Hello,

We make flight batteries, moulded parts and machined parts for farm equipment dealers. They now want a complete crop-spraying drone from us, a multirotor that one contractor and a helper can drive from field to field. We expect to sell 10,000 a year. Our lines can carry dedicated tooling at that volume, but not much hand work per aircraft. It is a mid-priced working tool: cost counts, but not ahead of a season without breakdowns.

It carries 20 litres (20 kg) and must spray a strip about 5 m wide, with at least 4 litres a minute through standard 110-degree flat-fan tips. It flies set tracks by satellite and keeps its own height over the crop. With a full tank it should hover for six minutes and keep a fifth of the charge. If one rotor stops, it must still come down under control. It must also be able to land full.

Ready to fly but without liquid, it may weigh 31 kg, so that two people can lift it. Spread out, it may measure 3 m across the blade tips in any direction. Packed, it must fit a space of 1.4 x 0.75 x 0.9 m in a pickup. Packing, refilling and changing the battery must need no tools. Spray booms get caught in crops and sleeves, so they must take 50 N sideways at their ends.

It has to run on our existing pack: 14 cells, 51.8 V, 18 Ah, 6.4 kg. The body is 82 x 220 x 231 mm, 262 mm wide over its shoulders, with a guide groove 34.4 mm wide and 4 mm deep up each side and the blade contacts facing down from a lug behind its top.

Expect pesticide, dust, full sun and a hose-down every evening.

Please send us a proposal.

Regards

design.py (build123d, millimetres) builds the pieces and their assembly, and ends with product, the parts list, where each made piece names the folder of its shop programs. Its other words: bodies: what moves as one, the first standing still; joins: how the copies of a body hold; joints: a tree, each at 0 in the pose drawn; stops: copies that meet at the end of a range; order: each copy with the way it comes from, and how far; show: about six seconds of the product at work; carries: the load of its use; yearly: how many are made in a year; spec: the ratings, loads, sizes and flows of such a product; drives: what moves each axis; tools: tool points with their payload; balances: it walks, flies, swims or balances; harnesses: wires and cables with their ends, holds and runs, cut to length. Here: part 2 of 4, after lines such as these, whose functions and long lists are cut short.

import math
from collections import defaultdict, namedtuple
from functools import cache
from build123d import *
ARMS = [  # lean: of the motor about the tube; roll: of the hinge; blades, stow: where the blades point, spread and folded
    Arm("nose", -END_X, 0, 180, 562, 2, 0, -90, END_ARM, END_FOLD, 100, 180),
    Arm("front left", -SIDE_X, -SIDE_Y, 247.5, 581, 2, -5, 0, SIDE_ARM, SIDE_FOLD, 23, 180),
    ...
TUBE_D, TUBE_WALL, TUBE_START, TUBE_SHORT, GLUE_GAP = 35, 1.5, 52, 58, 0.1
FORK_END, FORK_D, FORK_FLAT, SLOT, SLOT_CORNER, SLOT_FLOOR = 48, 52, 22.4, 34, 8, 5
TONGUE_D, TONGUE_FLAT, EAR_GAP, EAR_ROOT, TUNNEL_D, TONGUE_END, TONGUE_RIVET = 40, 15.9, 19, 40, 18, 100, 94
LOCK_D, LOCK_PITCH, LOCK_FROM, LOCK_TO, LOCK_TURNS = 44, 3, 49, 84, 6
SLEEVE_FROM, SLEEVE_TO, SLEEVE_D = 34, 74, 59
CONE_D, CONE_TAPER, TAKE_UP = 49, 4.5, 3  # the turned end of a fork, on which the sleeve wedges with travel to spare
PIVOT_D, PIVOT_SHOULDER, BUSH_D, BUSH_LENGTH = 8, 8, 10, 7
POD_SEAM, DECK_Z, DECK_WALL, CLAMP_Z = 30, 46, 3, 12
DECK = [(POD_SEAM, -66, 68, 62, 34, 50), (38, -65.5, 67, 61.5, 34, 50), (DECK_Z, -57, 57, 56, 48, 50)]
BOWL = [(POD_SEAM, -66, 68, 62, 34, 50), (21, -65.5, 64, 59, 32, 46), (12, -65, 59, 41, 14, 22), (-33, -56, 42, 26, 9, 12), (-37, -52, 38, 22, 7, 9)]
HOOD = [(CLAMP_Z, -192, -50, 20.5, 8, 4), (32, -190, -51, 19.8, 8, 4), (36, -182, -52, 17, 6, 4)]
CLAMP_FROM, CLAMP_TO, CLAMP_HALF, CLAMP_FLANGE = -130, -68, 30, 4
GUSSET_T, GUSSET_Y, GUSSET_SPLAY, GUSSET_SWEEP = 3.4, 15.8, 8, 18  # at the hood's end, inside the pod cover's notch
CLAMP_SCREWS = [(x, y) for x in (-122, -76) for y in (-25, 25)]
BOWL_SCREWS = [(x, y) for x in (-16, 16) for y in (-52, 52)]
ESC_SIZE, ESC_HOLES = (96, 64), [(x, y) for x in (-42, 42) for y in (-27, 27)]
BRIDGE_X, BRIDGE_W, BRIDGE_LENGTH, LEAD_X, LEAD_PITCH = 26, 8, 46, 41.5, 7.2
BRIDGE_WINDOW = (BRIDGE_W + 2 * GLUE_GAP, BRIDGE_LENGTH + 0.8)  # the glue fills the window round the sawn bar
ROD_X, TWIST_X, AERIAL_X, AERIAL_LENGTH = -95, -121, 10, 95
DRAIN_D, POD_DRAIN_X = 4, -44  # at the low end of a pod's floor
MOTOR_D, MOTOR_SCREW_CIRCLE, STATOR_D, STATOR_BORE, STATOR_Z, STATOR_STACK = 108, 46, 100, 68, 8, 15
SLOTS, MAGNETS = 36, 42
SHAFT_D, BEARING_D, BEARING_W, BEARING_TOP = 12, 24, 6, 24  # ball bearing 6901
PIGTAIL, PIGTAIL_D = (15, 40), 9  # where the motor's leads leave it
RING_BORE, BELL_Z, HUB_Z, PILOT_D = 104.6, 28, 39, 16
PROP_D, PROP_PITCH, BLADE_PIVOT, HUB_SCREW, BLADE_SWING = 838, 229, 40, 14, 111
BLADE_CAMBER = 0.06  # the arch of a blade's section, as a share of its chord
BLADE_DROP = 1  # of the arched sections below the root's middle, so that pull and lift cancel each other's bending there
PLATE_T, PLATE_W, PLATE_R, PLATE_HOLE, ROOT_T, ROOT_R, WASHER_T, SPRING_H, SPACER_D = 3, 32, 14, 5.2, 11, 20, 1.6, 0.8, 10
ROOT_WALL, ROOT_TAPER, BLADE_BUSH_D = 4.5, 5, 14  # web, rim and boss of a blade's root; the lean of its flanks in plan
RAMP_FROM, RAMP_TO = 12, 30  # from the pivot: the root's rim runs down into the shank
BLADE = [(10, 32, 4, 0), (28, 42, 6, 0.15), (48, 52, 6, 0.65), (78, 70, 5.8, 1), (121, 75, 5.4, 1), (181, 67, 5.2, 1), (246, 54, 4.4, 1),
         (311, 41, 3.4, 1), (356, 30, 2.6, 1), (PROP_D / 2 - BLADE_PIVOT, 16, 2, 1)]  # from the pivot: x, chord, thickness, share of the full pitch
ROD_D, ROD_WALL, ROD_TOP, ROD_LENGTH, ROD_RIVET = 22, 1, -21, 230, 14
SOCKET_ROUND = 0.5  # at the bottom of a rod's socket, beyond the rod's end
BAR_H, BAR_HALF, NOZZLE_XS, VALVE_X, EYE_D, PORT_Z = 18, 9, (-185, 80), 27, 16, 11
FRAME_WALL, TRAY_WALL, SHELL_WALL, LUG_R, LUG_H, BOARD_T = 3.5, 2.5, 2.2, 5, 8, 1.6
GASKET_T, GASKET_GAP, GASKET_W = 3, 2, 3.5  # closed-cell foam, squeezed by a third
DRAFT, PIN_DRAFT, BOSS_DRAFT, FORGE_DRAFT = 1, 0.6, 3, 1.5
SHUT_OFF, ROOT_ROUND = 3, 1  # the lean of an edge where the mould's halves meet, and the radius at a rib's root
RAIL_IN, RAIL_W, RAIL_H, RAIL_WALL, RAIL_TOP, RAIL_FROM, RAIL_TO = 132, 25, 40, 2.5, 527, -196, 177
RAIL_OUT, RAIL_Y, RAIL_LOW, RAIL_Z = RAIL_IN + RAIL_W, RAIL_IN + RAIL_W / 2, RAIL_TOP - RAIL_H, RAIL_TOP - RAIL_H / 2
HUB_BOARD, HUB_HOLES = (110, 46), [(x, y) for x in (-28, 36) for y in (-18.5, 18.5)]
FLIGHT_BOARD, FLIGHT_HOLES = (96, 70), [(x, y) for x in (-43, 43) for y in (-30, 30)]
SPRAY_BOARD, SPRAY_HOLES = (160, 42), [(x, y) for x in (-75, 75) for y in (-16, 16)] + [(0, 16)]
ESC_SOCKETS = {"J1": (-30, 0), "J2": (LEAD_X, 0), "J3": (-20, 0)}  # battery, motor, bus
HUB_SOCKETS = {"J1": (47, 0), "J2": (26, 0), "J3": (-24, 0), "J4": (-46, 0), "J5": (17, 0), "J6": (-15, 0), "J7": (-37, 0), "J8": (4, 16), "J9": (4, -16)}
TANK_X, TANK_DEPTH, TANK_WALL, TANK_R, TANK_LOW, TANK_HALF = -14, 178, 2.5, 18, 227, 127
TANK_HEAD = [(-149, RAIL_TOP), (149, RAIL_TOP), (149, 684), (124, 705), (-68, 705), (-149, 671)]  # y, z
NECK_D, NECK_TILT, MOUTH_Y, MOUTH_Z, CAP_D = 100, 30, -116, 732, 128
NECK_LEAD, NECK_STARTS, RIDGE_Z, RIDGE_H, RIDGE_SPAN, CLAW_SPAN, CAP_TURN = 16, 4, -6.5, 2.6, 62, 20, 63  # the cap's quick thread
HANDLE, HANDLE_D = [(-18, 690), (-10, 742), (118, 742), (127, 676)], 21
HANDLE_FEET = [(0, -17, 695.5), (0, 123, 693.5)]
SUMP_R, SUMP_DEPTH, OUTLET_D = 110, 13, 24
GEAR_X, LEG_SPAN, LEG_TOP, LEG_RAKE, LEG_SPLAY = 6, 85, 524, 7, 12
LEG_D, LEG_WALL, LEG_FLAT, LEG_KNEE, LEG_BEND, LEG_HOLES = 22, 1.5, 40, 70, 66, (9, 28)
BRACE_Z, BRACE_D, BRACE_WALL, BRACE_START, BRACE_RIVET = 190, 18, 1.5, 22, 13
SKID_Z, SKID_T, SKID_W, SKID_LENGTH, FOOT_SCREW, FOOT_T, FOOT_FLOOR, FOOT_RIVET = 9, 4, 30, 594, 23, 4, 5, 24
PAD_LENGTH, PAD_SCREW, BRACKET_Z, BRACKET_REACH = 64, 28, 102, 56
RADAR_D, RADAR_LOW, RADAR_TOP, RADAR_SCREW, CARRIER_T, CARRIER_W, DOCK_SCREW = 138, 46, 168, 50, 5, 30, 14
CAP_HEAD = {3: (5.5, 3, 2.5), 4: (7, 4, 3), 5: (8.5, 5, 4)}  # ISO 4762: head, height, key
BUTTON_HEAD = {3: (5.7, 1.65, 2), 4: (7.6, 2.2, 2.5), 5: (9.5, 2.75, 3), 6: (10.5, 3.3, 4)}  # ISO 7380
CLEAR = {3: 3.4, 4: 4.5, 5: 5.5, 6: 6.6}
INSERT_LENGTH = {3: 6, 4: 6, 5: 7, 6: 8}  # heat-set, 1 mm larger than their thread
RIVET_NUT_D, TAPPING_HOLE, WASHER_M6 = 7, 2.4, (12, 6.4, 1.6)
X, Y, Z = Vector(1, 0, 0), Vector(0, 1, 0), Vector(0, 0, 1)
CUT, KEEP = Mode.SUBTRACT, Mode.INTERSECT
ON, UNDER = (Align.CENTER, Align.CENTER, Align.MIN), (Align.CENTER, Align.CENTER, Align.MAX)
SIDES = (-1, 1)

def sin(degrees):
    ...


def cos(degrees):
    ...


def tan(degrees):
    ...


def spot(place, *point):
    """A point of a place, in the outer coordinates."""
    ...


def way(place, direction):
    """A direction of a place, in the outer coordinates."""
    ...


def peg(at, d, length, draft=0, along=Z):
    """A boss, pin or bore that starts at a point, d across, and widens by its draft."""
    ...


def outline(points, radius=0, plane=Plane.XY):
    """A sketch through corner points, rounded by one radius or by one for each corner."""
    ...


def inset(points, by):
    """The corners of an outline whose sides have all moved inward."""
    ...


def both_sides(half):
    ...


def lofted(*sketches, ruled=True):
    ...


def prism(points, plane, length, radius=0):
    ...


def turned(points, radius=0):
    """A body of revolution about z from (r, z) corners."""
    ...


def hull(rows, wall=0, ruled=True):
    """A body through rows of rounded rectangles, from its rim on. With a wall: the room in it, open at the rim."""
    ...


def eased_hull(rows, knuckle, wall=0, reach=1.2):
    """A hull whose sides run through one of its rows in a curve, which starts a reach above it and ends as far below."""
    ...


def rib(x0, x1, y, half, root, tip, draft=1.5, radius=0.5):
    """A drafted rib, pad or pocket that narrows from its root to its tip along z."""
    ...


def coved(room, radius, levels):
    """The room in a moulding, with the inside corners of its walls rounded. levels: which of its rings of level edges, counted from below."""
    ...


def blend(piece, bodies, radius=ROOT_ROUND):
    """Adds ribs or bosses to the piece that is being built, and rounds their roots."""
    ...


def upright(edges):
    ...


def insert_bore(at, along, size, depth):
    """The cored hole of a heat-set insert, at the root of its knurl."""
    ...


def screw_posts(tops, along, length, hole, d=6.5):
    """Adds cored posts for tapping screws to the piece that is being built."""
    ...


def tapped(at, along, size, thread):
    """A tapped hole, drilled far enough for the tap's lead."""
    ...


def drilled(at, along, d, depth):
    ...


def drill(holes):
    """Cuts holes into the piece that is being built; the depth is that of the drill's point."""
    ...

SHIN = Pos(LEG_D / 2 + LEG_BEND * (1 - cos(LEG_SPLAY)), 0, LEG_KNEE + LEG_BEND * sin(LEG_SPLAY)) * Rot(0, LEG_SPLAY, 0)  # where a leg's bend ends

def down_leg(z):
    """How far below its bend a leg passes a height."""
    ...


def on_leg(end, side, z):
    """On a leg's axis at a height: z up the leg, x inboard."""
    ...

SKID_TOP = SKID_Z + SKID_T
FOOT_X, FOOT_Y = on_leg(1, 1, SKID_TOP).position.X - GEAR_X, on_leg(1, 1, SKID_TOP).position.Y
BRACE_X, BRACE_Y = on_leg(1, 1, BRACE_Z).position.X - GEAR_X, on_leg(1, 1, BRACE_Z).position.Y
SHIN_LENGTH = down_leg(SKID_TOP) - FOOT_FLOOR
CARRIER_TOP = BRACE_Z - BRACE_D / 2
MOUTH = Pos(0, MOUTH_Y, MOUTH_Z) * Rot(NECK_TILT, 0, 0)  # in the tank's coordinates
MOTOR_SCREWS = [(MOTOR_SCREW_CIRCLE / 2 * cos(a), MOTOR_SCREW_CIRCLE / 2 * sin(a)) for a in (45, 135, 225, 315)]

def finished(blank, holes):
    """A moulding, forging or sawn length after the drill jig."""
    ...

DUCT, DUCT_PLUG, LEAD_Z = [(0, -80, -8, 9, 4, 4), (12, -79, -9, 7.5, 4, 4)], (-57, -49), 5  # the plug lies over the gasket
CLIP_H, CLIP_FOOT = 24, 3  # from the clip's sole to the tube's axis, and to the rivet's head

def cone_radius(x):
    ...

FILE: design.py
def tongue_body(stock=0):
    """Two ears, round about the pin, and the threaded socket of the tube."""
    r, crest = TONGUE_D / 2, LOCK_D / 2 + stock
    with BuildPart() as tongue:
        with BuildSketch():
            with BuildLine():
                RadiusArc((-r, 0), (0, r), r)
                Polyline((0, r), (LOCK_FROM + 2, r), (LOCK_FROM + 2, 0), (-r, 0))
            make_face()
        revolve(axis=Axis.X)
        Box(200, 2 * r, 2 * TONGUE_FLAT - 1, mode=KEEP)
        add([peg(Z * side * (TONGUE_FLAT - 0.5), 20, 0.5 + stock, -7, Z * side) for side in SIDES])  # milled thrust faces for the bushes
        socket = [(LOCK_FROM - 0.5, 0), (LOCK_FROM, r), (LOCK_FROM + 2, crest), (LOCK_TO - 2, crest), (LOCK_TO, r + stock),
                  (TONGUE_END - 0.5 + stock, r + stock), (TONGUE_END + stock, r - 0.5 + stock), (TONGUE_END + 4 * stock, 0)]
        revolve(outline(socket), Axis.X)
    return tongue.part


def loom_way():
    """The gap between the ears and the tunnel that leads on into the tube."""
    with BuildPart() as room:
        add(prism(both_sides([(-60, -EAR_GAP / 2), (EAR_ROOT, -EAR_GAP / 2)]), Plane.XZ.offset(-25), 50, SLOT_FLOOR))
        add(peg((0, 0, 0), TUNNEL_D, TUBE_START + 1, 0, X))
    return room.part


def rivet_holes(x, d, along):
    return [drilled(X * x + along * (side * (d / 2 + 0.5)), along * -side, 4.1, 8) for side in SIDES]


TONGUE_HOLES = [tapped(Z * side * TONGUE_FLAT, Z * -side, 6, 9) for side in SIDES] + rivet_holes(TONGUE_RIVET, TONGUE_D, Z)
SOCKET_D = TUBE_D + 2 * GLUE_GAP


@cache
def make_tongue():
    with BuildPart() as tongue:
        add(tongue_body())
        add(loom_way(), mode=CUT)
        r = SOCKET_D / 2
        revolve(outline([(TUBE_START, 0), (TUBE_START, r), (TONGUE_END - 0.5, r), (TONGUE_END, r + 0.5), (TONGUE_END, 0)], [0, 0.4, 0, 0, 0]), Axis.X, mode=CUT)
        drill(TONGUE_HOLES)
    return tongue.part


SKIRT = FORK_END + TAKE_UP - SLEEVE_FROM


@cache
def sleeve_moulding():
    """Along z from its mouth. The skirt wedges on the fork's cone; the nut is cored under the thread's size."""
    length, seat, rim = SLEEVE_TO - SLEEVE_FROM, cone_radius(FORK_END + TAKE_UP), SLEEVE_D / 2
    with BuildPart() as sleeve:
        add(turned([(0, 0), (rim, 0), (rim - 0.3, 9), (rim - 1, 10), (rim - 1.2, SKIRT + 1), (24.6, SKIRT + 5), (24.3, length - 1), (23.5, length), (0, length)]))
        with PolarLocations(0, 12, 15):  # grip ribs
            add(hull([(SKIRT, 23, rim - 1.5, 1.6, 0.5, 1), (length - 3, 23.2, 26.2, 1.2, 0.5, 0.8)]))
        add(turned([(0, 0), (cone_radius(SLEEVE_FROM) + 0.6, 0), (cone_radius(SLEEVE_FROM + 1), 1), (seat, SKIRT),
                    (LOCK_D / 2 - 1.7, SKIRT), (LOCK_D / 2 - 2, length), (0, length)]), mode=CUT)
    return sleeve.part


@cache
def make_lock_sleeve():
    with BuildPart() as sleeve:
        add(sleeve_moulding())
        Hole(LOCK_D / 2)  # the thread is cut, not moulded
    return sleeve.part


def tube(d, wall, start, end, plane, holes):
    """A sawn and drilled length of round tube."""
    with BuildPart() as piece:
        with BuildSketch(plane.offset(start)):
            Circle(d / 2)
            Circle(d / 2 - wall, mode=CUT)
        extrude(amount=end - start)
        drill(holes)
    return piece.part


TUBE_FROM = TUBE_START + 0.5


def arm_tube_holes(arm):
    """Two rivets along the fold pin, and the anti-twist screw that sets the motor's lean: one hole for the left arm, one for the right."""
    downs = [way(Rot(turn, 0, 0), -Z) for turn in sorted({twin.lean - twin.roll for twin in ARMS if twin.x == arm.x})]
    return rivet_holes(TONGUE_RIVET, TUBE_D, Z) + [drilled(X * (arm.length + TWIST_X) + down * (TUBE_D / 2), -down, 4.2, 5) for down in downs]


@cache
def make_arm_tube(arm):
    return tube(TUBE_D, TUBE_WALL, TUBE_FROM, arm.length - TUBE_SHORT, Plane.YZ, arm_tube_holes(arm))


# ================================================================ pod
def under_deck():
    """The room that the motor seat leaves to the pod cover."""
    return prism([(CLAMP_TO - 0.6, 0), (CLAMP_TO + 0.9, POD_SEAM), (150, POD_SEAM), (150, 0)], Plane.XZ.offset(-150), 300)


HOOD_ROOM = [(z, x0, CLAMP_TO - k / 4, half, r0, r1) for k, (z, x0, _, half, r0, r1) in enumerate(HOOD)]


def seat_throat(more=0):
    """Cores the joint of hood and deck."""
    return rib(CLAMP_TO + 1.6 - more, -50, 0, 16.5 + more, POD_SEAM - 1, POD_SEAM + 3 + more, 2, 2)


def gusset(side):
    """Carries the hood's depth on under the deck. It sweeps up over the speed controller and passes a motor screw on its way to the cross rib."""
    back, low, top = CLAMP_TO - 1.5, POD_SEAM + 3, DECK_Z - DECK_WALL / 2
    flank = [(back, CLAMP_Z), (CLAMP_TO + 4, CLAMP_Z), (-ESC_SIZE[0] / 2 - 1.5, low), (-25, low), (0, low + 3), (0, top), (-55, top), (back, POD_SEAM + 1)]
    with BuildPart() as web:
        with Locations(Pos(CLAMP_TO, side * GUSSET_Y, 0) * Rot(0, 0, side * GUSSET_SPLAY)):
            add(rib(-5, 75, 0, GUSSET_T / 2, top, CLAMP_Z, PIN_DRAFT))
        extrude(outline(flank, [0, 1.5, GUSSET_SWEEP, 0, 0, 0, 0, 0], Plane.XZ), CLAMP_HALF, both=True, mode=KEEP)
    return web.part


@cache
def make_motor_seat():
    ceiling = DECK_Z - DECK_WALL
    with BuildPart() as seat:
        add(hull(HOOD))
        blend(seat, [rib(x0, x1, 0, half, CLAMP_Z, CLAMP_Z + CLAMP_FLANGE, 2, r) for x0, x1, half, r in ((CLAMP_FROM, -45, CLAMP_HALF, 5), (-195, CLAMP_FROM + 10, 24, 9))])
        with GridLocations(0, 6, 1, 5):  # ribs that rise into the deck
            blend(seat, hull([(35, -178, -55, 1.4, 0.5, 0.5), (39, -176, -55, 1.2, 0.5, 0.5), (DECK_Z - 1, -80, -55, 0.9, 0.5, 0.5)]), 0.8)
        add([peg((x, side * 19, 30), 6, 15, 2, -Z) for x in (-178, -160, -142, -99) for side in SIDES])
        add(under_deck(), mode=CUT)
        add(hull(DECK))
        add(coved(hull(DECK, DECK_WALL), 3, (1, 2)), mode=CUT)
        with GridLocations(0, 6, 1, 3):
            blend(seat, hull([(z, x0, x1, 1.2 - (ceiling + 1 - z) * tan(DRAFT), 0.5, 0.5) for z, x0, x1 in ((ceiling + 1, -57, -12), (36, -64, -12.3), (POD_SEAM + 3, -64, -28))]))
        add([coved(eased_hull(HOOD_ROOM, 1, SHELL_WALL), 2, [-1]), seat_throat()], mode=CUT)
        blend(seat, rib(-123.7, -120.3, 0, 21, 35, CLAMP_Z) & hull(HOOD, 1))  # saddle
        add(peg((-200, 0, 0), TUBE_D, 140, 0, X), mode=CUT)
        add([peg((x, y, CLAMP_Z), CLEAR[4], CLAMP_FLANGE, DRAFT) for x, y in CLAMP_SCREWS], mode=CUT)
        screw_posts([(x, y, POD_SEAM) for x, y in BOWL_SCREWS + ESC_HOLES], Z, ceiling - POD_SEAM + 0.5, 12.5)
        blend(seat, [rib(-1.3, 1.3, side * 33, 21, ceiling + 1, 34, 2) + gusset(side) for side in SIDES], 0.6)
        with BuildSketch(Plane.XY.offset(ceiling)):
            Circle(10.5)
            with Locations(MOTOR_SCREWS):
                Circle(CLEAR[4] / 2)
            with Locations(PIGTAIL):
                Circle(PIGTAIL_D / 2 + 0.5)
            with Locations((BRIDGE_X, 0)):
                Rectangle(*BRIDGE_WINDOW)
        extrude(amount=DECK_WALL, mode=CUT)
    return seat.part


BRIDGE_H = DECK_Z - POD_SEAM - 1


@cache
def make_heat_bridge():
    """Leads the transistors' heat through the deck into the motor base, which stands in the downwash."""
    with BuildPart() as bridge:
        Box(BRIDGE_W, BRIDGE_LENGTH, BRIDGE_H, align=UNDER)
    return bridge.part


CAP_TOP, CAP_WALL, ROD_SOCKET, TWIST_BOSS = CLAMP_Z - 1, 3, 28, (TWIST_X, 0, -TUBE_D / 2 - 7)


def saddle(r, high, draft=SHUT_OFF):
    """A half-round trough along the arm, with drafted sides."""
    with BuildPart() as trough:
        with BuildSketch(Plane.YZ):
            Circle(r)
            mouth = r / cos(draft) + high * tan(draft)
            Polygon((-r * cos(draft), -r * sin(draft)), (r * cos(draft), -r * sin(draft)), (mouth, high), (-mouth, high), align=None)
        extrude(amount=-200)
    return trough.part


@cache
def cap_moulding(socket):
    shell = saddle(TUBE_D / 2 + CAP_WALL, 25, 2)
    with BuildPart() as cap:
        add([shell, rib(CLAMP_FROM - 5, CLAMP_TO + 5, 0, CLAMP_HALF + 5, CAP_TOP, CAP_TOP - CLAMP_FLANGE)])
        fillet(cap.edges(Select.NEW).group_by(Axis.Z)[0], 0.7)  # the nuts leave no more room
        add(rib(CLAMP_FROM, CLAMP_TO, 0, CLAMP_HALF, CAP_TOP, -25, 2, 5), mode=KEEP)
        blend(cap, [hull([(CAP_TOP - 1, x - 1.3, x + 1.3, CLAMP_HALF - 0.5, 0.5, 0.5), (-6, x - 0.9, x + 0.9, 18, 0.5, 0.5)]) - saddle(TUBE_D / 2 + 1, 25) for x in (-114, -84)], 0.6)
        blend(cap, peg(TWIST_BOSS, 9.5, 6, BOSS_DRAFT))
        if socket:
            blend(cap, peg((ROD_X, 0, ROD_TOP - ROD_SOCKET), ROD_D + 5, ROD_SOCKET + 8, DRAFT) - saddle(TUBE_D / 2 + 1, 25), CAP_WALL / 2)
            add(peg((ROD_X, 0, ROD_TOP + 4), ROD_D - 0.04, ROD_SOCKET + 4, PIN_DRAFT, -Z) - shell, mode=CUT)
            fillet(cap.edges(Select.LAST).filter_by_position(Axis.Z, ROD_TOP, 0), SOCKET_ROUND)
        add([saddle(TUBE_D / 2, 25), insert_bore(TWIST_BOSS, Z, 4, 9), *(peg((x, y, CAP_TOP), CLEAR[4] + 0.2, 5, -DRAFT, -Z) for x, y in CLAMP_SCREWS)], mode=CUT)
    return cap.part


CAP_HOLES = [drilled((ROD_X, 15, ROD_TOP - ROD_RIVET), -Y, 4.1, 8)]


@cache
def make_clamp_cap(socket):
    return finished(cap_moulding(socket), CAP_HOLES) if socket else cap_moulding(socket)


BOWL_WALL, WINDOW_W, WINDOW_SILL, WINDOW_HEAD = 2, 15, -28, 4


def lamp_window():
    """Behind the lens. Sill and head are level, so the slanting wall keeps its thickness up to them."""
    half = WINDOW_W / 2
    return prism([(-half, WINDOW_SILL), (half, WINDOW_SILL), (half, WINDOW_HEAD), (-half, WINDOW_HEAD)], Plane.YZ, 60, 1.2)


def screw_wells(more=0):
    return [peg((x, y, POD_SEAM - 3 + more), 7 + 2 * more, 25, 1.5, -Z) for x, y in BOWL_SCREWS]


def tube_notch():
    return Pos(-50, 0, 0) * saddle(TUBE_D / 2 + 0.3, 40)


@cache
def make_pod_cover():
    with BuildPart() as bosses:
        add([peg((x, y, POD_SEAM), 11.5, 20, 1.5, -Z) for x, y in BOWL_SCREWS])
        add(hull(BOWL, 1), mode=KEEP)
    with BuildPart() as cover:
        add(eased_hull(BOWL, 2))
        add(coved(eased_hull(BOWL, 1, BOWL_WALL), 3, (0, 1)), mode=CUT)
        blend(cover, bosses.part, 0.6)
        add([*screw_wells(), lamp_window(), tube_notch()], mode=CUT)
        add([peg((x, y, POD_SEAM), CLEAR[3], 4, 0, -Z) for x, y in BOWL_SCREWS], mode=CUT)
        add(peg((AERIAL_X, 0, BOWL[-1][0]), 8.2, 3), mode=CUT)  # takes the radio antenna, or drains
        add(peg((POD_DRAIN_X, 0, BOWL[-1][0]), DRAIN_D, 3), mode=CUT)
    return cover.part


LENS = Plane(((BOWL[2][2] + BOWL[3][2]) / 2, 0, (BOWL[2][0] + BOWL[3][0]) / 2), x_dir=Y, z_dir=(BOWL[2][0] - BOWL[3][0], 0, BOWL[3][2] - BOWL[2][2])).location * Pos(0, -2, 0)


@cache
def make_lens():
    with BuildPart() as lens:
        with BuildSketch():
            RectangleRounded(23, 42, 5)
        extrude(amount=2, taper=25)
    return lens.part


# ================================================================ motor and propeller
BASE_D, TOWER_TOP, STATOR_SEAT, LIP_D = 100, BEARING_TOP + 2, STATOR_BORE - 0.06, 21


def base_body(stock=0):
    """The motor base without its bore; with stock, as forged."""
    rim, seat = BASE_D / 2, STATOR_SEAT / 2 + stock
    corners = [(0, -stock), (rim + stock / 15, -stock), (rim - 0.2, 3), (36.3, 3), (36, STATOR_Z + stock), (seat + stock / 2, STATOR_Z + stock), (seat, 21.5), (seat - 0.5, 22),
               (31.5, 22), (30.7, 7), (16, 7), (15, TOWER_TOP), (0, TOWER_TOP)]
    return turned(corners, [2 * (z in (3, 7) and r < 40) for r, z in corners])


BASE_HOLES = [tapped((x, y, 0), Z, 4, 9) for x, y in MOTOR_SCREWS] + [drilled((*PIGTAIL, 0), Z, PIGTAIL_D, 6.5)]
BEARING_SEAT, JOURNAL_D = BEARING_D - 0.005, SHAFT_D + 0.005  # the middles of K7 and k5
BEARING_BORE = [(BEARING_D + 1, 0), (BEARING_SEAT, 0.5), (BEARING_SEAT, BEARING_TOP), (LIP_D, BEARING_TOP), (LIP_D, TOWER_TOP + 1)]  # d, z


@cache
def make_motor_base():
    with BuildPart() as base:
        add(base_body())
        revolve(outline([(0, 0), *((d / 2, z) for d, z in BEARING_BORE), (0, TOWER_TOP + 1)], plane=Plane.XZ), Axis.Z, mode=CUT)
        drill(BASE_HOLES)
    return base.part


BELL_BORE, BELL_SPIGOT = SHAFT_D - 0.03, RING_BORE - 0.06


def bell_profile(stock=0):
    """r, z of the bell; with stock, as forged. The hub stands on the upper bearing's inner ring, the spigot centres the magnet ring."""
    bore, spigot, rim = 0 if stock else BELL_BORE / 2, BELL_SPIGOT / 2 + stock, MOTOR_D / 2 + stock
    return [(bore, BEARING_TOP - stock), (7.7 - stock / 10, BEARING_TOP - stock), (8, 27), (10.5, 30.5), (19, 30.5), (21.5, BELL_Z), (49.7, BELL_Z), (50, 25),
            (spigot - 0.4, 25), (spigot, 25.4), (spigot + stock / 5, BELL_Z - stock), (rim, BELL_Z - stock), (rim - stock / 5, 30),
            (MOTOR_D / 2 - 1, 31), (24, 31), (21 - 0.43 * stock, HUB_Z + stock), (bore, HUB_Z + stock)]


def bell_vents():
    with BuildPart() as vents:
        with BuildSketch(Plane.XY.offset(BELL_Z - 1)):
            with PolarLocations(38, 6, 30):
                SlotOverall(24, 15, rotation=90)
        extrude(amount=5)
    return vents.part


BELL_HOLES = [tapped((side * HUB_SCREW, 0, HUB_Z), -Z, 5, 10) for side in SIDES]


@cache
def make_motor_bell():
    with BuildPart() as bell:
        revolve(outline(bell_profile(), plane=Plane.XZ), Axis.Z)
        add(bell_vents(), mode=CUT)
        drill(BELL_HOLES)
    return bell.part


SHAFT_HOLE = tapped((0, 0, 0), Z, 5, 11)
SHAFT_SHORT = 0.5  # the shaft ends inside the lower bearing, so that its screw clamps the inner rings
SHAFT_WASHER = (15, 5.3, 2)  # DIN 7349
JOURNAL_L = HUB_Z - SHAFT_SHORT
SHAFT = [(0, 0), (SHAFT_D / 2 - 0.5, 0), (JOURNAL_D / 2, 0.5), (JOURNAL_D / 2, JOURNAL_L), (PILOT_D / 2, JOURNAL_L), (PILOT_D / 2, JOURNAL_L + 2.5), (0, JOURNAL_L + 2.5)]


@cache
def make_motor_shaft():
    with BuildPart() as shaft:
        revolve(outline(SHAFT, plane=Plane.XZ), Axis.Z)
        drill([SHAFT_HOLE])
    return shaft.part


@cache
def make_ring(outside, bore, length):
    """A spacer, washer or flat seal, standing on z = 0; also a bearing's ring, a plain grommet or a rivet nut"""
    with BuildPart() as ring:
        with BuildSketch():
            Circle(outside / 2)
            Circle(bore / 2, mode=CUT)
        extrude(amount=length)
    return ring.part


BEARING_GAP = BEARING_TOP - 2 * BEARING_W
BEARING_SPACER = (BEARING_D - 0.1, LIP_D, BEARING_GAP)
SHAFT_SPACER, SPACER_COLLAR_D, SPACER_COLLAR = (15.4, SHAFT_D + 0.2, BEARING_GAP), LIP_D - 0.6, 2
HUB_SPACER = (SPACER_D, 5.3, ROOT_T + 2 * WASHER_T + SPRING_H)
BLADE_WASHER = (27, SPACER_D + 0.2, WASHER_T)
BLADE_BUSH = (BLADE_BUSH_D, SPACER_D + 0.2, ROOT_T)
PLATE_HOLES = [(side * x, 0) for x in (HUB_SCREW, BLADE_PIVOT) for side in SIDES]


@cache
def make_shaft_spacer():
    """Stands between the inner rings, so that neither the press nor the shaft's screw loads the balls. Its collar centres it until the shaft is in."""
    outside, bore, length = SHAFT_SPACER
    with BuildPart() as spacer:
        Cylinder(outside / 2, length, align=ON)
        with Locations((0, 0, SPACER_COLLAR)):
            Cylinder(SPACER_COLLAR_D / 2, SPACER_COLLAR, align=ON)
        Hole(bore / 2)
    return spacer.part


@cache
def make_hub_plate():
    with BuildPart() as plate:
        with BuildSketch():
            RectangleRounded(2 * BLADE_PIVOT + PLATE_W - 2, PLATE_W, PLATE_R)
            Circle(PILOT_D / 2 + 0.1, mode=CUT)
            with Locations(PLATE_HOLES):
                Circle(PLATE_HOLE / 2, mode=CUT)
        extrude(amount=PLATE_T)
    return plate.part


def blade_plane(x, share, hand):
    """A blade's section plane: its x runs along the chord to the leading edge."""
    angle = share * math.degrees(math.atan(PROP_PITCH / (2 * math.pi * (x + BLADE_PIVOT))))
    return Plane((x, 0, -share * BLADE_DROP), x_dir=(0, hand * cos(angle), sin(angle)), z_dir=X * hand)


def aerofoil(chord, thickness, share):
    """Full on the back, hollow on the face, with a land at the trailing edge. Toward the root, as the share of the pitch falls, it fills out to an oval."""
    form = [(0.015, 0.07, 0.16, 0.13, 0.2), (0.08, 0.36, 0.41, 0.25, 0.4), (0.3, 0.94, 0.7, 0.3, 0.5), (0.6, 0.89, 0.56, 0.22, 0.5),
            (0.85, 0.44, 0.3, 0.16, 0.4)]  # share of the chord; of the arch; of the thickness above, below, and to each side in the oval
    nose, land, arch = 0.45 * chord, 0.45, share * BLADE_CAMBER * chord
    back = [(nose - s * chord, rise * arch + max((oval + share * (up - oval)) * thickness, land * (s > 0.5))) for s, rise, up, _, oval in form]
    face = [(nose - s * chord, rise * arch - max((oval + share * (low - oval)) * thickness, land * (s > 0.5))) for s, rise, _, low, oval in form]
    with BuildSketch() as section:
        with BuildLine():
            Spline((nose - chord, land), *back[::-1], (nose, 0), *face, (nose - chord, -land))
            Line((nose - chord, -land), (nose - chord, land))
        make_face()
    return section.sketch.face()


def root_plan(z, r, end):
    """A blade's root at one level: round about the pivot, and narrowing toward its end."""
    corners = both_sides([(x, x * tan(ROOT_TAPER) - r) for x in (-r, end)])
    return outline(corners, [r - 1, 2, 2, r - 1], Plane.XY.offset(z))

def root_pocket():
    """Cores one face of a blade's root down to the web, between the rim and the boss of the bush. It is open toward the tip."""
    floor, inside = ROOT_WALL / 2, ROOT_R - ROOT_WALL
    with BuildPart() as pocket:
        loft([root_plan(floor + up, inside + up * tan(DRAFT), RAMP_TO) for up in (0, ROOT_T / 2)])
        add(peg((0, 0, floor), BLADE_BUSH_D + 2 * ROOT_WALL, ROOT_T, -DRAFT), mode=CUT)
        fillet(pocket.edges().group_by(Axis.Z)[0], ROOT_ROUND)
    return pocket.part


@cache
def make_blade(hand):
    """hand: 1 turns anticlockwise from above, -1 is its mirror image. It is moulded over its bush."""
    face, pocket = (ROOT_R - ROOT_T / 2 * tan(DRAFT), RAMP_FROM), root_pocket()
    with BuildPart() as blade:
        loft([root_plan(-ROOT_T / 2, *face), root_plan(0, ROOT_R, RAMP_TO), root_plan(ROOT_T / 2, *face)], ruled=True)
        add([pocket, pocket.mirror(Plane.XY)], mode=CUT)
        loft([blade_plane(x, share, hand) * aerofoil(chord, thickness, share) for x, chord, thickness, share in BLADE])
        Hole(BLADE_BUSH_D / 2)
    return blade.part


# ================================================================ spray booms
ROD_HOLES = [drilled((0, ROD_D / 2, z), -Y, 4.1, 5) for z in (ROD_RIVET, ROD_LENGTH - ROD_RIVET)]


@cache
def make_drop_rod():
    return tube(ROD_D, ROD_WALL, 0, ROD_LENGTH, Plane.XY, ROD_HOLES)


BAR_SOCKET = 24
BAR_HOLES = [drilled((0, 15, ROD_RIVET), -Y, 4.1, 8)]


def bar_pockets(more=0):
    """The channel under the crossbar, between its cross ribs and eyes, and the bores of the eyes."""
    spans = [(NOZZLE_XS[0], -134), (-132, -95), (-93, -56), (-54, NOZZLE_XS[1])]
    low, eyes = -BAR_H - more, (*NOZZLE_XS, VALVE_X)
    with BuildPart() as channel:
        add([rib(x0 - more, x1 + more, 0, BAR_HALF - 2.4 + more, low, more - 2.5, DRAFT, 1.5) for x0, x1 in spans])
        add(peg((0, 0, low), ROD_D + 1.5 + 2 * more, BAR_H - 2.5 + 2 * more, -DRAFT))
        if not more:
            fillet(channel.edges(Select.NEW).filter_by(Plane.XY, reverse=True), 1.5)
            add([peg((x, 0, low), EYE_D + 4.5, BAR_H, DRAFT) for x in eyes], mode=CUT)
            fillet(channel.edges(Select.NEW).filter_by(Plane.XY, reverse=True), 1.5)
            fillet(channel.edges().group_by(Axis.Z)[-1], 1.2)
    return [*channel.solids(), *(peg((x, 0, 0), EYE_D + 0.1 + 2 * more, BAR_H + more, PIN_DRAFT, -Z) for x in eyes)]


@cache
def crossbar_moulding():
    with BuildPart() as bar:
        add(hull([(z, *NOZZLE_XS, half, 2, 2) for z, half in ((-BAR_H, BAR_HALF), (-1.5, BAR_HALF - 0.4), (0, BAR_HALF - 1.8))]))
        add([peg((0, 0, BAR_SOCKET), ROD_D + 5.1, BAR_SOCKET + BAR_H, DRAFT, -Z), *(peg((x, 0, -BAR_H), EYE_D + 7, BAR_H, -DRAFT) for x in (*NOZZLE_XS, VALVE_X))])
        fillet(bar.edges(Select.NEW), ROOT_ROUND)
        add(coved(peg((0, 0, -SOCKET_ROUND), ROD_D + 0.04, BAR_SOCKET + SOCKET_ROUND, PIN_DRAFT), SOCKET_ROUND, [0]), mode=CUT)
        add(bar_pockets(), mode=CUT)
    return bar.part


@cache
def make_crossbar():
    return finished(crossbar_moulding(), BAR_HOLES)


# ================================================================ tank
def tank_block(profile, wall):
    """A block across the mould's parting, x = 0, drafted to both sides, its edges rounded."""
    depth = TANK_DEPTH / 2 - wall
    with BuildPart() as block:
        loft([outline(inset(profile, wall + abs(x) * tan(DRAFT)), plane=Plane.YZ.offset(x)) for x in (-depth, 0, depth)], ruled=True)
        fillet([edge for edge in block.edges() if abs(edge.center().X) > 1], TANK_R - wall)
    return block.part


def tank_panel(side, low, high, wall):
    """A shallow stiffening panel in the tank's flank, open toward the nose."""
    rows = [(TANK_HALF + 3 - wall, -3), (TANK_HALF - 3.5 - wall, 11)]
    return lofted(*(outline(inset([(-120, low), (-22, low + 2), (-22, high - 2), (-120, high)], less - wall / 4.5), 16 - less, Plane.XZ.offset(-side * y)) for y, less in rows))


SUMP_CENTRE = TANK_LOW - SUMP_DEPTH + SUMP_R
SIGHT_R, SIGHT_PROUD, TANK_BLEND = 28, 3, 2


def tank_head(wall):
    """Overhangs the body at both sides; these ledges rest on the rails."""
    ledge, cove = RAIL_TOP + wall, 3 + 0.6 * wall
    with BuildPart() as head:
        add(tank_block([(y, z - 40 * (z == RAIL_TOP)) for y, z in TANK_HEAD], wall))
        sections = []
        for x in (-120, 0, 120):
            y, z = TANK_HALF - wall - abs(x) * tan(DRAFT), ledge + abs(x) * tan(PIN_DRAFT)
            half = [(y + cove - 21.5, z - 21.5), (y + cove, z), (y + 16 + 0.6 * wall, z), (y + 46 + 0.6 * wall, z + 30), (200, 400)]
            sections.append(outline(half + [(-a, b) for a, b in reversed(half)], plane=Plane.YZ.offset(x)))
        add(lofted(*sections), mode=CUT)
    return head.part


def thread_ridges(profile, start, span):
    """One short helical ridge for each start of the neck's thread. profile: r, z corners about the helix; start: degrees from the middle of a neck ridge."""
    begin = Rot(0, 0, start) * Pos(0, 0, RIDGE_Z + NECK_LEAD * start / 360)
    with BuildPart() as ridge:
        with BuildLine() as path:
            Helix(NECK_LEAD, NECK_LEAD * span / 360, NECK_D / 2)
        sweep(outline(profile, plane=Plane.XZ), path.line, is_frenet=True)
    return [Rot(0, 0, (k + 0.5) * 360 / NECK_STARTS) * begin * ridge.part for k in range(NECK_STARTS)]


def neck_ridges(wall):
    """With a wall: the furrows that the ridges leave inside the blown neck."""
    root, crest, land = NECK_D / 2 - 1 - wall, NECK_D / 2 + RIDGE_H - 1.6 * wall, 1 - wall / 3
    foot, span = land + (crest - root) * tan(30 + 4 * wall), RIDGE_SPAN - wall
    return [MOUTH * ridge for ridge in thread_ridges([(root, -foot), (crest, -land), (crest, land), (root, foot)], -span / 2, span)]


@cache
def tank_body(wall=0, neck=0):
    """The tank's outside, or with a wall its inside; neck lengthens the filler."""
    r, low = SIGHT_R - wall, TANK_LOW + TANK_R + 16
    head, filler = tank_head(wall), MOUTH * peg((0, 0, neck), NECK_D - 2 * wall, 84 + neck, 0, -Z)
    with BuildPart() as tank:
        add([head, filler])
        fillet(new_edges(head, filler, combined=tank.part), TANK_BLEND + wall)
        with BuildLine(Plane.YZ) as grip:
            FilletPolyline(*HANDLE, radius=18)
        with BuildSketch(Plane(grip.line @ 0, x_dir=X, z_dir=grip.line % 0)):
            Circle(HANDLE_D / 2 - wall)
        sweep(path=grip.line)
        with Locations(HANDLE_FEET):
            Sphere(16 - wall, rotation=(0, 90, 0))
        add(tank_block([(-TANK_HALF, TANK_LOW), (TANK_HALF, TANK_LOW), (TANK_HALF, 580), (-TANK_HALF, 580)], wall))
        add([tank_panel(side, *span, wall) for side in SIDES for span in ((260, 346), (388, 472))], mode=CUT)
        with Locations([(0, side * (TANK_HALF + SIGHT_PROUD - SIGHT_R)) for side in SIDES]):  # sight ribs on the parting line
            add(turned([(0, low - r), (r, low - r), (r, RAIL_Z + r), (0, RAIL_Z + r)], [0, r - 1, r - 1, 0]))
        with BuildSketch(Plane.XZ):
            with Locations((0, SUMP_CENTRE)):
                Circle(SUMP_R - wall)
            Rectangle(SUMP_R, TANK_LOW + 8, align=Align.MIN, mode=KEEP)
        revolve(axis=Axis.Z)
        add(neck_ridges(wall))
    return tank.part


TANK_HOLES = [drilled((0, 0, TANK_LOW - SUMP_DEPTH), Z, OUTLET_D, 14)]


@cache
def make_tank():
    with BuildPart() as tank:
        add(tank_body())
        add(tank_body(TANK_WALL, 1), mode=CUT)
        drill(TANK_HOLES)
    return tank.part


TANK_FOOT = [(0, -13, 13, 14, 4, 4), (-38, -7, 12, 11, 4, 4)]  # set down, the tank stands on these with its outlet clear of the ground


@cache
def make_tank_foot():
    with BuildPart() as foot:
        add(hull(TANK_FOOT))
        add(hull(TANK_FOOT, TANK_WALL), mode=CUT)
    return foot.part


CAP_SKIRT, CAP_BORE, STRAINER_T, STRAINER_BEAD, STRAINER_DEPTH = 16, NECK_D / 2 + RIDGE_H + 0.3, 1.6, 1, 75
CAP_GASKET = (NECK_D + 1, NECK_D - 11, GASKET_T)  # polyethylene foam, one on each side of the strainer's flange
CAP_ROOF = 2 * GASKET_GAP + STRAINER_T + STRAINER_BEAD
CLAW_AT = 180 / NECK_STARTS - CAP_TURN  # shut, from the middle of a neck ridge


def claw_windows(more=0):
    """Through these the mould forms the backs of the claws; the gasket seals inside them."""
    half, low = CLAW_SPAN / 2 + 0.3, RIDGE_Z - 4.8
    with BuildPart() as windows:
        with BuildSketch(Plane.XY.offset(low)):
            Circle(CAP_D / 2)
            Circle(NECK_D / 2 + 0.3, mode=CUT)
            Polygon((0, 0), (CAP_D, -CAP_D * tan(half)), (CAP_D, CAP_D * tan(half)), align=None, mode=KEEP)
        extrude(amount=30, taper=-SHUT_OFF)
        add(peg((0, 0, low), 2 * (CAP_BORE + 0.3 + more), 30, PIN_DRAFT), mode=KEEP)
    return [Rot(0, 0, (k + 0.5) * 360 / NECK_STARTS + CLAW_AT) * windows.part for k in range(NECK_STARTS)]


@cache
def make_filler_cap():
    """z from the neck's mouth. A skirt with four claws and four stops inside a ribbed grip ring, a spigot for the gasket and a hole for the vent."""
    r, top, spigot, tip = CAP_D / 2 - 2, CAP_ROOF + 3, CAP_GASKET[1] / 2 + 0.85, NECK_D / 2 + 0.4
    flank, low = -1.1 - (RIDGE_H - 0.4) * tan(30), CAP_ROOF - 2.6
    with BuildPart() as cap:
        add(turned([(3, top), (r - 9, top), (r - 1, top - 5), (r, -14), (r - 2.2, -14), (r - 3, low - 1.5), (CAP_BORE + 4, low), (CAP_BORE + 2.9, low), (CAP_BORE + 2.6, -CAP_SKIRT),
                    (CAP_BORE + 0.25, -CAP_SKIRT), (CAP_BORE, CAP_ROOF), (spigot, CAP_ROOF), (spigot, low), (spigot - 1.8, low), (spigot - 2, CAP_ROOF), (3, CAP_ROOF)]))
        with PolarLocations(0, 6):
            add(hull([(-14, r - 2, r + 2, 6, 0.5, 1.5), (top - 5, r - 1.9, r + 0.8, 5, 0.5, 1.2)]))
            add(hull([(top - 1, 24, r - 12.5, 1.6, 1.2, 1.2), (top + 3, 33, r - 14, 1.1, 0.8, 0.8)]))
        add(turned([(17, top - 1), (17.3, top + 2), (19.7, top + 2), (20, top - 1)]))
        with PolarLocations(0, NECK_STARTS, 180 / NECK_STARTS + RIDGE_SPAN / 2 + 2):  # they meet the ridges' ends before the claws can run off
            add(rib(tip + 0.4, CAP_BORE + 1, 0, 1.2, CAP_ROOF + 0.5, RIDGE_Z + 0.4, DRAFT))
        add(claw_windows(), mode=CUT)
        add(thread_ridges([(tip, flank - 2.6), (tip + 3.6, flank - 2.8), (tip + 3.6, flank + 3.6 * tan(30)), (tip, flank)], CLAW_AT - CLAW_SPAN / 2, CLAW_SPAN))
    return cap.part


def strainer_cone(wall):
    return turned([(0, STRAINER_T + wall), (45.5 - wall, STRAINER_T + wall), (36 - wall, wall - STRAINER_DEPTH), (0, wall - STRAINER_DEPTH)])


@cache
def make_strainer():
    with BuildPart() as basket:
        add(strainer_cone(0))
        r, bead = NECK_D / 2, STRAINER_T + STRAINER_BEAD  # the bead is as wide as the neck's wall, so both gaskets give alike
        add(turned([(0, 0), (r - 0.1, 0), (r, STRAINER_T), (r - 0.1, bead), (r - TANK_WALL, bead), (r - TANK_WALL - 0.2, STRAINER_T), (0, STRAINER_T)]))
        add(strainer_cone(1.6), mode=CUT)
        with BuildSketch(Plane.XY.offset(-STRAINER_DEPTH)):
            for y in range(-28, 29, 4):
                reach = math.sqrt(32**2 - y**2) - 2
                with Locations([(side * (reach / 2 + 1.5), y) for side in SIDES]):
                    Rectangle(reach, 1.4)
        extrude(amount=2, mode=CUT)
    return basket.part


# ================================================================ landing gear and radar
LEG_RIVETS = (down_leg(BRACE_Z), down_leg(SKID_TOP) - FOOT_RIVET)
LEG_BORES = [drilled((0, 0, z), X, CLEAR[5], 6) for z in LEG_HOLES] + [drilled(spot(SHIN, LEG_D / 2, 0, s), way(SHIN, -X), 4.1, 5) for s in LEG_RIVETS]


@cache
def make_leg():
    """z runs down from the end that is pressed flat to one side."""
    r, width, throat = LEG_D / 2, math.pi * (LEG_D - LEG_WALL) / 2 + LEG_WALL, LEG_FLAT + 1.2 * LEG_D

    def section(z, x0, x1, half, corner):
        return outline(both_sides([(x0, -half), (x1, -half)]), corner, Plane.XY.offset(z))

    with BuildPart() as leg:
        with BuildLine() as path:
            neck = Line((r, 0, throat), (r, 0, LEG_KNEE))
            TangentArc(neck @ 1, SHIN.position, tangent=Z)
            Line(SHIN.position, spot(SHIN, 0, 0, SHIN_LENGTH))
        with BuildSketch(Plane((r, 0, throat))):
            Circle(r)
            Circle(r - LEG_WALL, mode=CUT)
        sweep(path=path.line)
        loft([*(section(z, 0, 2 * LEG_WALL, width / 2, 0.1) for z in (0, LEG_FLAT)), section(throat, 0.05, LEG_D - 0.05, r - 0.05, r - 0.1)], ruled=True)
        bore = r - LEG_WALL + 0.05
        loft([section(LEG_FLAT + 0.8, LEG_WALL, LEG_WALL + 0.25, width / 2 - LEG_WALL, 0.1), section(throat, r - bore, r + bore, bore, bore - 0.05)], ruled=True, mode=CUT)
        drill(LEG_BORES)
    return leg.part


BRACE_HALF = BRACE_Y - BRACE_START
BRACE_HOLES = [drilled((0, 0, -BRACE_D / 2), Z, RIVET_NUT_D, 6)] + [
    drilled(Vector(cos(LEG_RAKE), 0, sin(LEG_RAKE)) * (BRACE_D / 2) + Y * side * (BRACE_HALF - BRACE_RIVET), (-cos(LEG_RAKE), 0, -sin(LEG_RAKE)), 3.1, 21) for side in SIDES]


@cache
def make_brace():
    return tube(BRACE_D, BRACE_WALL, -BRACE_HALF, BRACE_HALF, Plane.XZ, BRACE_HOLES)


BRANCH = Rot(0, LEG_SPLAY, 0).inverse()  # x along the brace
TEE_HALF, TEE_D = 16, 28.5
TEE_HOLES = [drilled((-TEE_D / 2, 0, 0), X, 4.1, 7), drilled(spot(BRANCH, BRACE_START + BRACE_RIVET, 8, 0), -Y, 3.1, 19)]


def tee_bore(length):
    return peg((0, 0, -TEE_HALF - 0.5), LEG_D + 0.05, length, 0.6)


@cache
def tee_moulding():
    """A sleeve on the leg, with a cored spigot that goes into the brace."""
    spigot = BRACE_D / 2 - BRACE_WALL - GLUE_GAP
    with BuildPart() as branch:
        revolve(outline([(0, 0), (0, 10.5), (BRACE_START - 0.4, 10), (BRACE_START, spigot), (47, spigot), (48, spigot - 1), (48.4, 0)]), Axis.X)
        for side in SIDES:
            with BuildSketch(Plane(Y * side * 12, x_dir=X, z_dir=Y * -side)):
                for x, length, width in ((14, 12, 14.8), (27.8, 10.4, 7), (41.5, 9, 7)):
                    with Locations((x, 0)):
                        RectangleRounded(length, width, 0.8)
            extrude(amount=10.8, taper=PIN_DRAFT, mode=CUT)
    with BuildPart() as tee:
        add(turned([(0, -TEE_HALF - 0.5), (TEE_D / 2 - 1, -TEE_HALF), (TEE_D / 2, 1 - TEE_HALF), (TEE_D / 2, TEE_HALF - 1), (TEE_D / 2 - 1, TEE_HALF), (0, TEE_HALF + 0.5)]))
        add(BRANCH * branch.part)
        add(tee_bore(40), mode=CUT)
    return tee.part


@cache
def make_brace_tee():
    return finished(tee_moulding(), TEE_HOLES)


def sole(hand):
    """The skid's top face, x along the skid, as seen from a foot whose z runs up its leg."""
    return on_leg(1, hand, SKID_TOP).inverse() * Pos(on_leg(1, hand, SKID_TOP).position)


@cache
def foot_moulding(hand):
    with BuildPart() as foot:
        add(turned([(0, -6), (14.7, -6), (13.98, 37), (13, 38), (0, 38)]))
        add(sole(hand) * hull([(3, -19, 19, 2.9, 0.5, 0.5), (9.5, -12, 12, 1.2, 0.5, 0.5)]))
        split(bisect_by=Plane(sole(hand)))
        add(sole(hand) * rib(-31, 31, 0, 17, 0, FOOT_T, 16, 9))
        with BuildPart(mode=CUT):  # the leg stands on the high side of the floor
            add(peg((0, 0, -FOOT_FLOOR), LEG_D - 0.16, 50, PIN_DRAFT))
            split(bisect_by=Plane(sole(hand)).offset(SHELL_WALL))
    return foot.part


def foot_holes(hand):
    return [drilled(spot(sole(hand), side * FOOT_SCREW, 0, -5), way(sole(hand), Z), CLEAR[4], 12) for side in SIDES] + [drilled((-15, 0, FOOT_RIVET), X, 4.1, 8)]


@cache
def make_foot(hand):
    return finished(foot_moulding(hand), foot_holes(hand))


def flat_bar(length, width, thickness, holes):
    with BuildPart() as bar:
        Box(length, width, thickness, align=ON)
        drill(holes)
    return bar.part


SKID_HOLES = [drilled((end * x, 0, SKID_T), -Z, CLEAR[4], 7) for end in SIDES for x in (FOOT_X - FOOT_SCREW, FOOT_X + FOOT_SCREW, SKID_LENGTH / 2 - PAD_SCREW)]


@cache
def make_skid():
    return flat_bar(SKID_LENGTH, SKID_W, SKID_T, SKID_HOLES)


PAD_HALF, PAD_SEAT = SKID_Z + SKID_T / 2, 4.5


def pad_slot(length):
    return prism(both_sides([(-SKID_W / 2, -SKID_T / 2), (SKID_W / 2, -SKID_T / 2)]), Plane.YZ, length)


@cache
def make_skid_pad():
    """x runs inward from the skid's end. A wearing part."""
    rows = [(-6, 3.5), (-3, 0), (32, 0), (36, 1.5), (PAD_LENGTH - 10, 2), (PAD_LENGTH - 6, 4)]
    with BuildPart() as shoe:
        for x, less in rows:
            with BuildSketch(Plane.YZ.offset(x)):
                RectangleRounded(SKID_W + 10 - less, 2 * (PAD_HALF - less), PAD_HALF - less - 1)
        loft(ruled=True)
        add(pad_slot(PAD_LENGTH), mode=CUT)
        for side in SIDES:
            add([peg((PAD_SCREW, 0, 0), CLEAR[4], PAD_SEAT, 0, Z * side), peg((PAD_SCREW, 0, side * PAD_SEAT), 11, 8, 2, Z * side)], mode=CUT)
    return shoe.part


BRACKET_H, CLAMP_EAR = 14, -19
BRACKET_HOLES = [drilled((CLAMP_EAR, 6, BRACKET_H / 2), -Y, CLEAR[4], 15), drilled((0, 0, BRACKET_H), -Z, LEG_D, BRACKET_H + 8)]


@cache
def bracket_moulding():
    """A slit collar on a rear leg, with an arm for the extra nozzle."""
    collar = peg((0, 0, 0), LEG_D + 7, BRACKET_H, -DRAFT)
    with BuildPart() as pockets:
        add([rib(x0, x1, 0, 10.4, BRACKET_H, 3, DRAFT, r) for x0, x1, r in ((4, 40, 2), (42.5, BRACKET_REACH + 11.4, 5))])
        add(collar, mode=CUT)
        fillet(upright(pockets.edges(Select.NEW)), 1.3)
    with BuildPart() as bracket:
        add(rib(CLAMP_EAR - 7, 0, 0, 5.2, 0, BRACKET_H, 0.6, 1.5))
        add(rib(-4, BRACKET_REACH + 14, 0, 13, 0, BRACKET_H, DRAFT, 8))
        add(collar)
        fillet(upright(bracket.edges(Select.NEW)), ROOT_ROUND)
        add(coved(pockets.part, ROOT_ROUND, [0]), mode=CUT)
        add(peg((0, 0, 0), LEG_D - 1, BRACKET_H, DRAFT), mode=CUT)
        add(rib(CLAMP_EAR - 10, 0, 0, 1.2, BRACKET_H, 0, DRAFT), mode=CUT)
        add(peg((BRACKET_REACH, 0, 0), 8.4, 3), mode=CUT)
    return bracket.part


@cache
def make_nozzle_bracket():
    return finished(bracket_moulding(), BRACKET_HOLES)


CARRIER_LENGTH = 2 * round(BRACE_X + 12)
CARRIER_HOLES = ([drilled((side * x, 0, CARRIER_T), -Z, CLEAR[5], 8) for side in SIDES for x in (BRACE_X, RADAR_SCREW)]
                 + [drilled((TANK_X - GEAR_X + side * DOCK_SCREW, 0, CARRIER_T), -Z, CLEAR[4], 8) for side in SIDES])


@cache
def make_carrier():
    return flat_bar(CARRIER_LENGTH, CARRIER_W, CARRIER_T, CARRIER_HOLES)


LID_T, LID_SKIRT, LID_BOSS = 2.5, 11, CARRIER_TOP - CARRIER_T - RADAR_TOP
DOME_H, DOME_SCREW_Z, SCANNER_SCREW, RADAR_LEAD = RADAR_TOP - LID_T - RADAR_LOW, -6, 22, (-12, 26)
DOME_LEAD_IN = 0.8  # it clears the round at the root of the lid's skirt
DOME_SCREWS = [Vector(cos(a), sin(a), 0) for a in (45, 135, 225, 315)]
DOME_HOLES = [drilled(out * (RADAR_D / 2) + Z * DOME_SCREW_Z, -out, CLEAR[3], 5) for out in DOME_SCREWS]
LID_HOLES = [drilled(out * (RADAR_D / 2 - 2) + Z * DOME_SCREW_Z, -out, TAPPING_HOLE, 9) for out in DOME_SCREWS]
LID_BOSSES = [(side * RADAR_SCREW, 0, LID_T + LID_BOSS) for side in SIDES]


def dome(wall=0):
    r = RADAR_D / 2 - wall
    return turned([(0, wall), (r + wall * tan(DRAFT), wall), (r - (DOME_H - wall) * tan(DRAFT), wall - DOME_H), (0, wall - DOME_H)], [0, 0, 15 - wall, 0])


@cache
def dome_moulding():
    with BuildPart() as cup:
        add(dome())
        add([dome(SHELL_WALL), peg((0, 0, 0), RADAR_D - 2 * (SHELL_WALL - DOME_LEAD_IN), 2, -45, -Z)], mode=CUT)
    return cup.part


@cache
def make_radar_dome():
    return finished(dome_moulding(), DOME_HOLES)


@cache
def lid_moulding():
    r, skirt = RADAR_D / 2, RADAR_D / 2 - SHELL_WALL - 0.05
    with BuildPart() as lid:
        section = [(0, 0), (skirt - 4, 0), (skirt - 3.7, -LID_SKIRT), (skirt - 0.8, -LID_SKIRT), (skirt - 0.2, 1 - LID_SKIRT), (skirt, 0), (r, 0), (r - 0.1, 1.5), (r - 1.5, LID_T), (0, LID_T)]
        add(turned(section, [0, 1.5, 0, 0, 0, DOME_LEAD_IN, 0, 0, 0, 0]))
        blend(lid, [peg(top, 11, LID_BOSS + 1, BOSS_DRAFT, -Z) for top in LID_BOSSES])
        with PolarLocations(0, len(DOME_SCREWS), 45):  # two diameters of thread for the dome's screws
            add(rib(skirt - 6.6, skirt - 2, 0, 3, 0.5, 0.5 - LID_SKIRT, DRAFT, 1.5))
        add([insert_bore(top, -Z, 5, LID_BOSS) for top in LID_BOSSES], mode=CUT)
        with Locations([(0, side * SCANNER_SCREW) for side in SIDES]):
            Hole(CLEAR[4] / 2)
        with Locations(RADAR_LEAD):
            Hole(5)
    return lid.part


@cache
def make_radar_lid():
    return finished(lid_moulding(), LID_HOLES)


# ================================================================ boards, bare
def board(size, holes, wire_holes=()):
    with BuildPart() as laminate:
        with BuildSketch():
            RectangleRounded(*size, 3)
            with Locations(holes):
                Circle(1.6, mode=CUT)
            for middle, count, pitch, d in wire_holes:
                with Locations(middle), GridLocations(0, pitch, 1, count):
                    Circle(d / 2, mode=CUT)
        extrude(amount=BOARD_T)
    return laminate.part


@cache
def make_speed_controller():
    return board(ESC_SIZE, ESC_HOLES, [(ESC_SOCKETS["J1"], 2, 12, 3.75), (ESC_SOCKETS["J2"], 3, LEAD_PITCH, 3)])


@cache
def make_distribution_board():
    return board(HUB_BOARD, HUB_HOLES, [(HUB_SOCKETS["J1"], 2, 14, 4.4)])


@cache
def make_flight_controller():
    return board(FLIGHT_BOARD, FLIGHT_HOLES)


@cache
def make_spray_board():
    return board(SPRAY_BOARD, SPRAY_HOLES)


# ================================================================ standard parts
@cache
def make_screw(standard, d, length):
    """ISO 4762 cap head or ISO 7380 button head."""
    head, high, key = (CAP_HEAD if standard == 4762 else BUTTON_HEAD)[d]
    crown = [(head / 2, 0.9 * high), (0.45 * head, high)] if standard == 4762 else [(head / 2, 0.15 * high), (0.45 * head, 0.4 * high), (0.24 * head + 0.1, high)]
    with BuildPart() as screw:
        add(turned([(0, -length), (0.38 * d, -length), (d / 2, 0.12 * d - length), (d / 2, 0), (head / 2, 0), *crown, (0, high)]))
        with BuildSketch(Plane.XY.offset(high)):
            RegularPolygon(key / 2, 6, major_radius=False)
        extrude(amount=-0.55 * high, mode=CUT)
    return screw.part


@cache
def make_tapping_screw(d, length):
    with BuildPart() as screw:
        add(turned([(0, -length), (0.3, -length), (d / 2, 2.3 - length), (d / 2, 0), (2.75, 0), (2.75, 1.4), (1.8, 2.4), (0, 2.4)]))
        with Locations((0, 0, 2.4)):
            Box(3, 0.7, 2.4, mode=CUT)
            Box(0.7, 3, 2.4, mode=CUT)
    return screw.part


@cache
def make_nut(d, flats, hexagon, high):
    with BuildPart() as nut:
        with BuildSketch():
            RegularPolygon(flats / 2, 6, major_radius=False)
        extrude(amount=hexagon)
        Cylinder(0.46 * flats, high, align=ON)
        Hole(d / 2)
    return nut.part


@cache
def make_rivet(d, grip):
    r, high = 0.875 * d, 0.6 * d
    head = [(d / 2, 0), (r, 0), (0.8 * r, 0.55 * high), (0.45 * r, 0.9 * high), (0, high)]
    return turned(head + [(x, -grip - z) for x, z in reversed(head)])


@cache
def make_pivot_screw():
    """ISO 7379 shoulder screw, 8 x 8, with a short M6 thread."""
    with BuildPart() as screw:
        add(turned([(0, -14), (2.5, -14), (3, -13.5), (3, -PIVOT_SHOULDER), (3.98, -PIVOT_SHOULDER), (3.98, 0), (6.5, 0), (6.5, 5), (6, 5.5), (0, 5.5)]))
        with BuildSketch(Plane.XY.offset(5.5)):
            RegularPolygon(2, 6, major_radius=False)
        extrude(amount=-3.3, mode=CUT)
    return screw.part


@cache
def make_pivot_bush():
    return turned([(4.02, -1), (7.5, -1), (7.5, 0), (BUSH_D / 2 + 0.02, 0), (BUSH_D / 2 + 0.02, BUSH_LENGTH - 1.5), (BUSH_D / 2 - 0.3, BUSH_LENGTH - 1), (4.02, BUSH_LENGTH - 1)])


@cache
def make_insert(size):
    r, length = size / 2, INSERT_LENGTH[size]
    return turned([(r, 0), (r + 0.5, 0), (r + 0.5, -length), (r, -length)])


@cache
def make_rail_plug():
    with BuildPart() as plug:
        for amount, less in ((-3, 0), (5, 2 * RAIL_WALL - 0.06)):
            with BuildSketch(Plane.YZ):
                RectangleRounded(RAIL_W - less, RAIL_H - less, 3 - less / 2)
            extrude(amount=amount)
    return plug.part


@cache
def make_grommet(hole, wall, bore):
    """Snaps into a hole in a wall that lies under z = 0; without a bore it is a blanking plug."""
    r, lip = hole / 2 + 0.2, hole / 2 + 1.2
    return turned([(bore / 2, 1.2), (lip - 0.5, 1.2), (lip, 0), (r, 0), (r, -wall), (lip - 0.3, -wall), (r - 0.7, -wall - 1.5), (bore / 2, -wall - 1.5)])


@cache
def make_disc_spring():
    """DIN 2093, 20 x 10.2 x 0.5, pressed from 1.15 to its fitted height: 225 N, and 0.9 N m of friction on the blade"""
    return turned([(5.1, 0), (5.6, 0), (10, SPRING_H - 0.5), (10, SPRING_H), (9.5, SPRING_H), (5.1, 0.5)])


@cache
def make_tube_clip():
    """The tube lies along x."""
    with BuildPart() as clip:
        with BuildSketch(Plane.YZ):
            Rectangle(22, 12, align=(Align.CENTER, Align.MIN))
            with Locations((0, CLIP_H)):
                Circle(TUBE_D / 2 + 5)
                Circle(TUBE_D / 2, mode=CUT)
                Polygon((-15.5, 0), (15.5, 0), (15.5, 9), (30, 24), (-30, 24), (-15.5, 9), align=None, mode=CUT)
        extrude(amount=9, both=True)
        add([peg((0, 0, 0), 4.1, CLIP_FOOT), peg((0, 0, CLIP_FOOT), 9, 10)], mode=CUT)
    return clip.part


@cache
def make_duct_plug():
    """Sealant round an antenna's lead, struck off flush with the cover's underside."""
    with BuildPart() as plug:
        add(hull(DUCT, SHELL_WALL))
        add(block(*DUCT_PLUG, 10, 0, 12), mode=KEEP)
        add(peg((0, 0, LEAD_Z), 1.3, 80, 0, -X), mode=CUT)
    return plug.part


# ================================================================ bought units
def block(x0, x1, half, z0, z1, radius=0, y=0):
    """A plain housing with rounded upright edges."""
    return prism([(x0, y - half), (x1, y - half), (x1, y + half), (x0, y + half)], Plane.XY.offset(z0), z1 - z0, radius)


Port = namedtuple("Port", "at out length d")


def mouth(port):
    return Vector(port.at) + Vector(port.out).normalized() * port.length


def fittings(*ports):
    """Adds hose fittings, with their bores, to the unit that is being built."""
    add([peg(port.at, port.d, port.length, 0, port.out) for port in ports])
    add([peg(port.at, port.d / 2, port.length, 0, port.out) for port in ports], mode=CUT)


@cache
def make_stator():
    yoke = STATOR_BORE / 2 + 3
    with BuildPart() as stator:
        with BuildSketch(Plane.XY.offset(STATOR_Z)):
            Circle(yoke)
            with PolarLocations((yoke + STATOR_D / 2) / 2 - 0.25, SLOTS):
                Rectangle(STATOR_D / 2 - yoke + 0.4, 5.4)
            Circle(STATOR_BORE / 2, mode=CUT)
        extrude(amount=STATOR_STACK)
        for z in (STATOR_Z - 2.5, STATOR_Z + STATOR_STACK):  # end turns of the winding
            add(turned([(37.5, z), (48, z), (48, z + 2.5), (37.5, z + 2.5)]))
        add(peg((*PIGTAIL, -DECK_WALL), PIGTAIL_D - 0.4, STATOR_Z + 1))  # sleeve of the three leads
    return stator.part


@cache
def make_magnet_ring():
    with BuildPart() as ring:
        add(turned([(RING_BORE / 2, 4), (MOTOR_D / 2, 4), (MOTOR_D / 2, 16), (MOTOR_D / 2 - 0.5, 16.5), (MOTOR_D / 2, 17), (MOTOR_D / 2, BELL_Z), (RING_BORE / 2, BELL_Z)]))
        with BuildSketch(Plane.XY.offset(STATOR_Z)):
            with PolarLocations(STATOR_D / 2 + 1.6, MAGNETS):
                Rectangle(2.2, 6.2)
        extrude(amount=STATOR_STACK)
    return ring.part


@cache
def make_thermal_pad():
    return block(-BRIDGE_W / 2, BRIDGE_W / 2, BRIDGE_LENGTH / 2, 0, 1.5)  # in a gap of 1
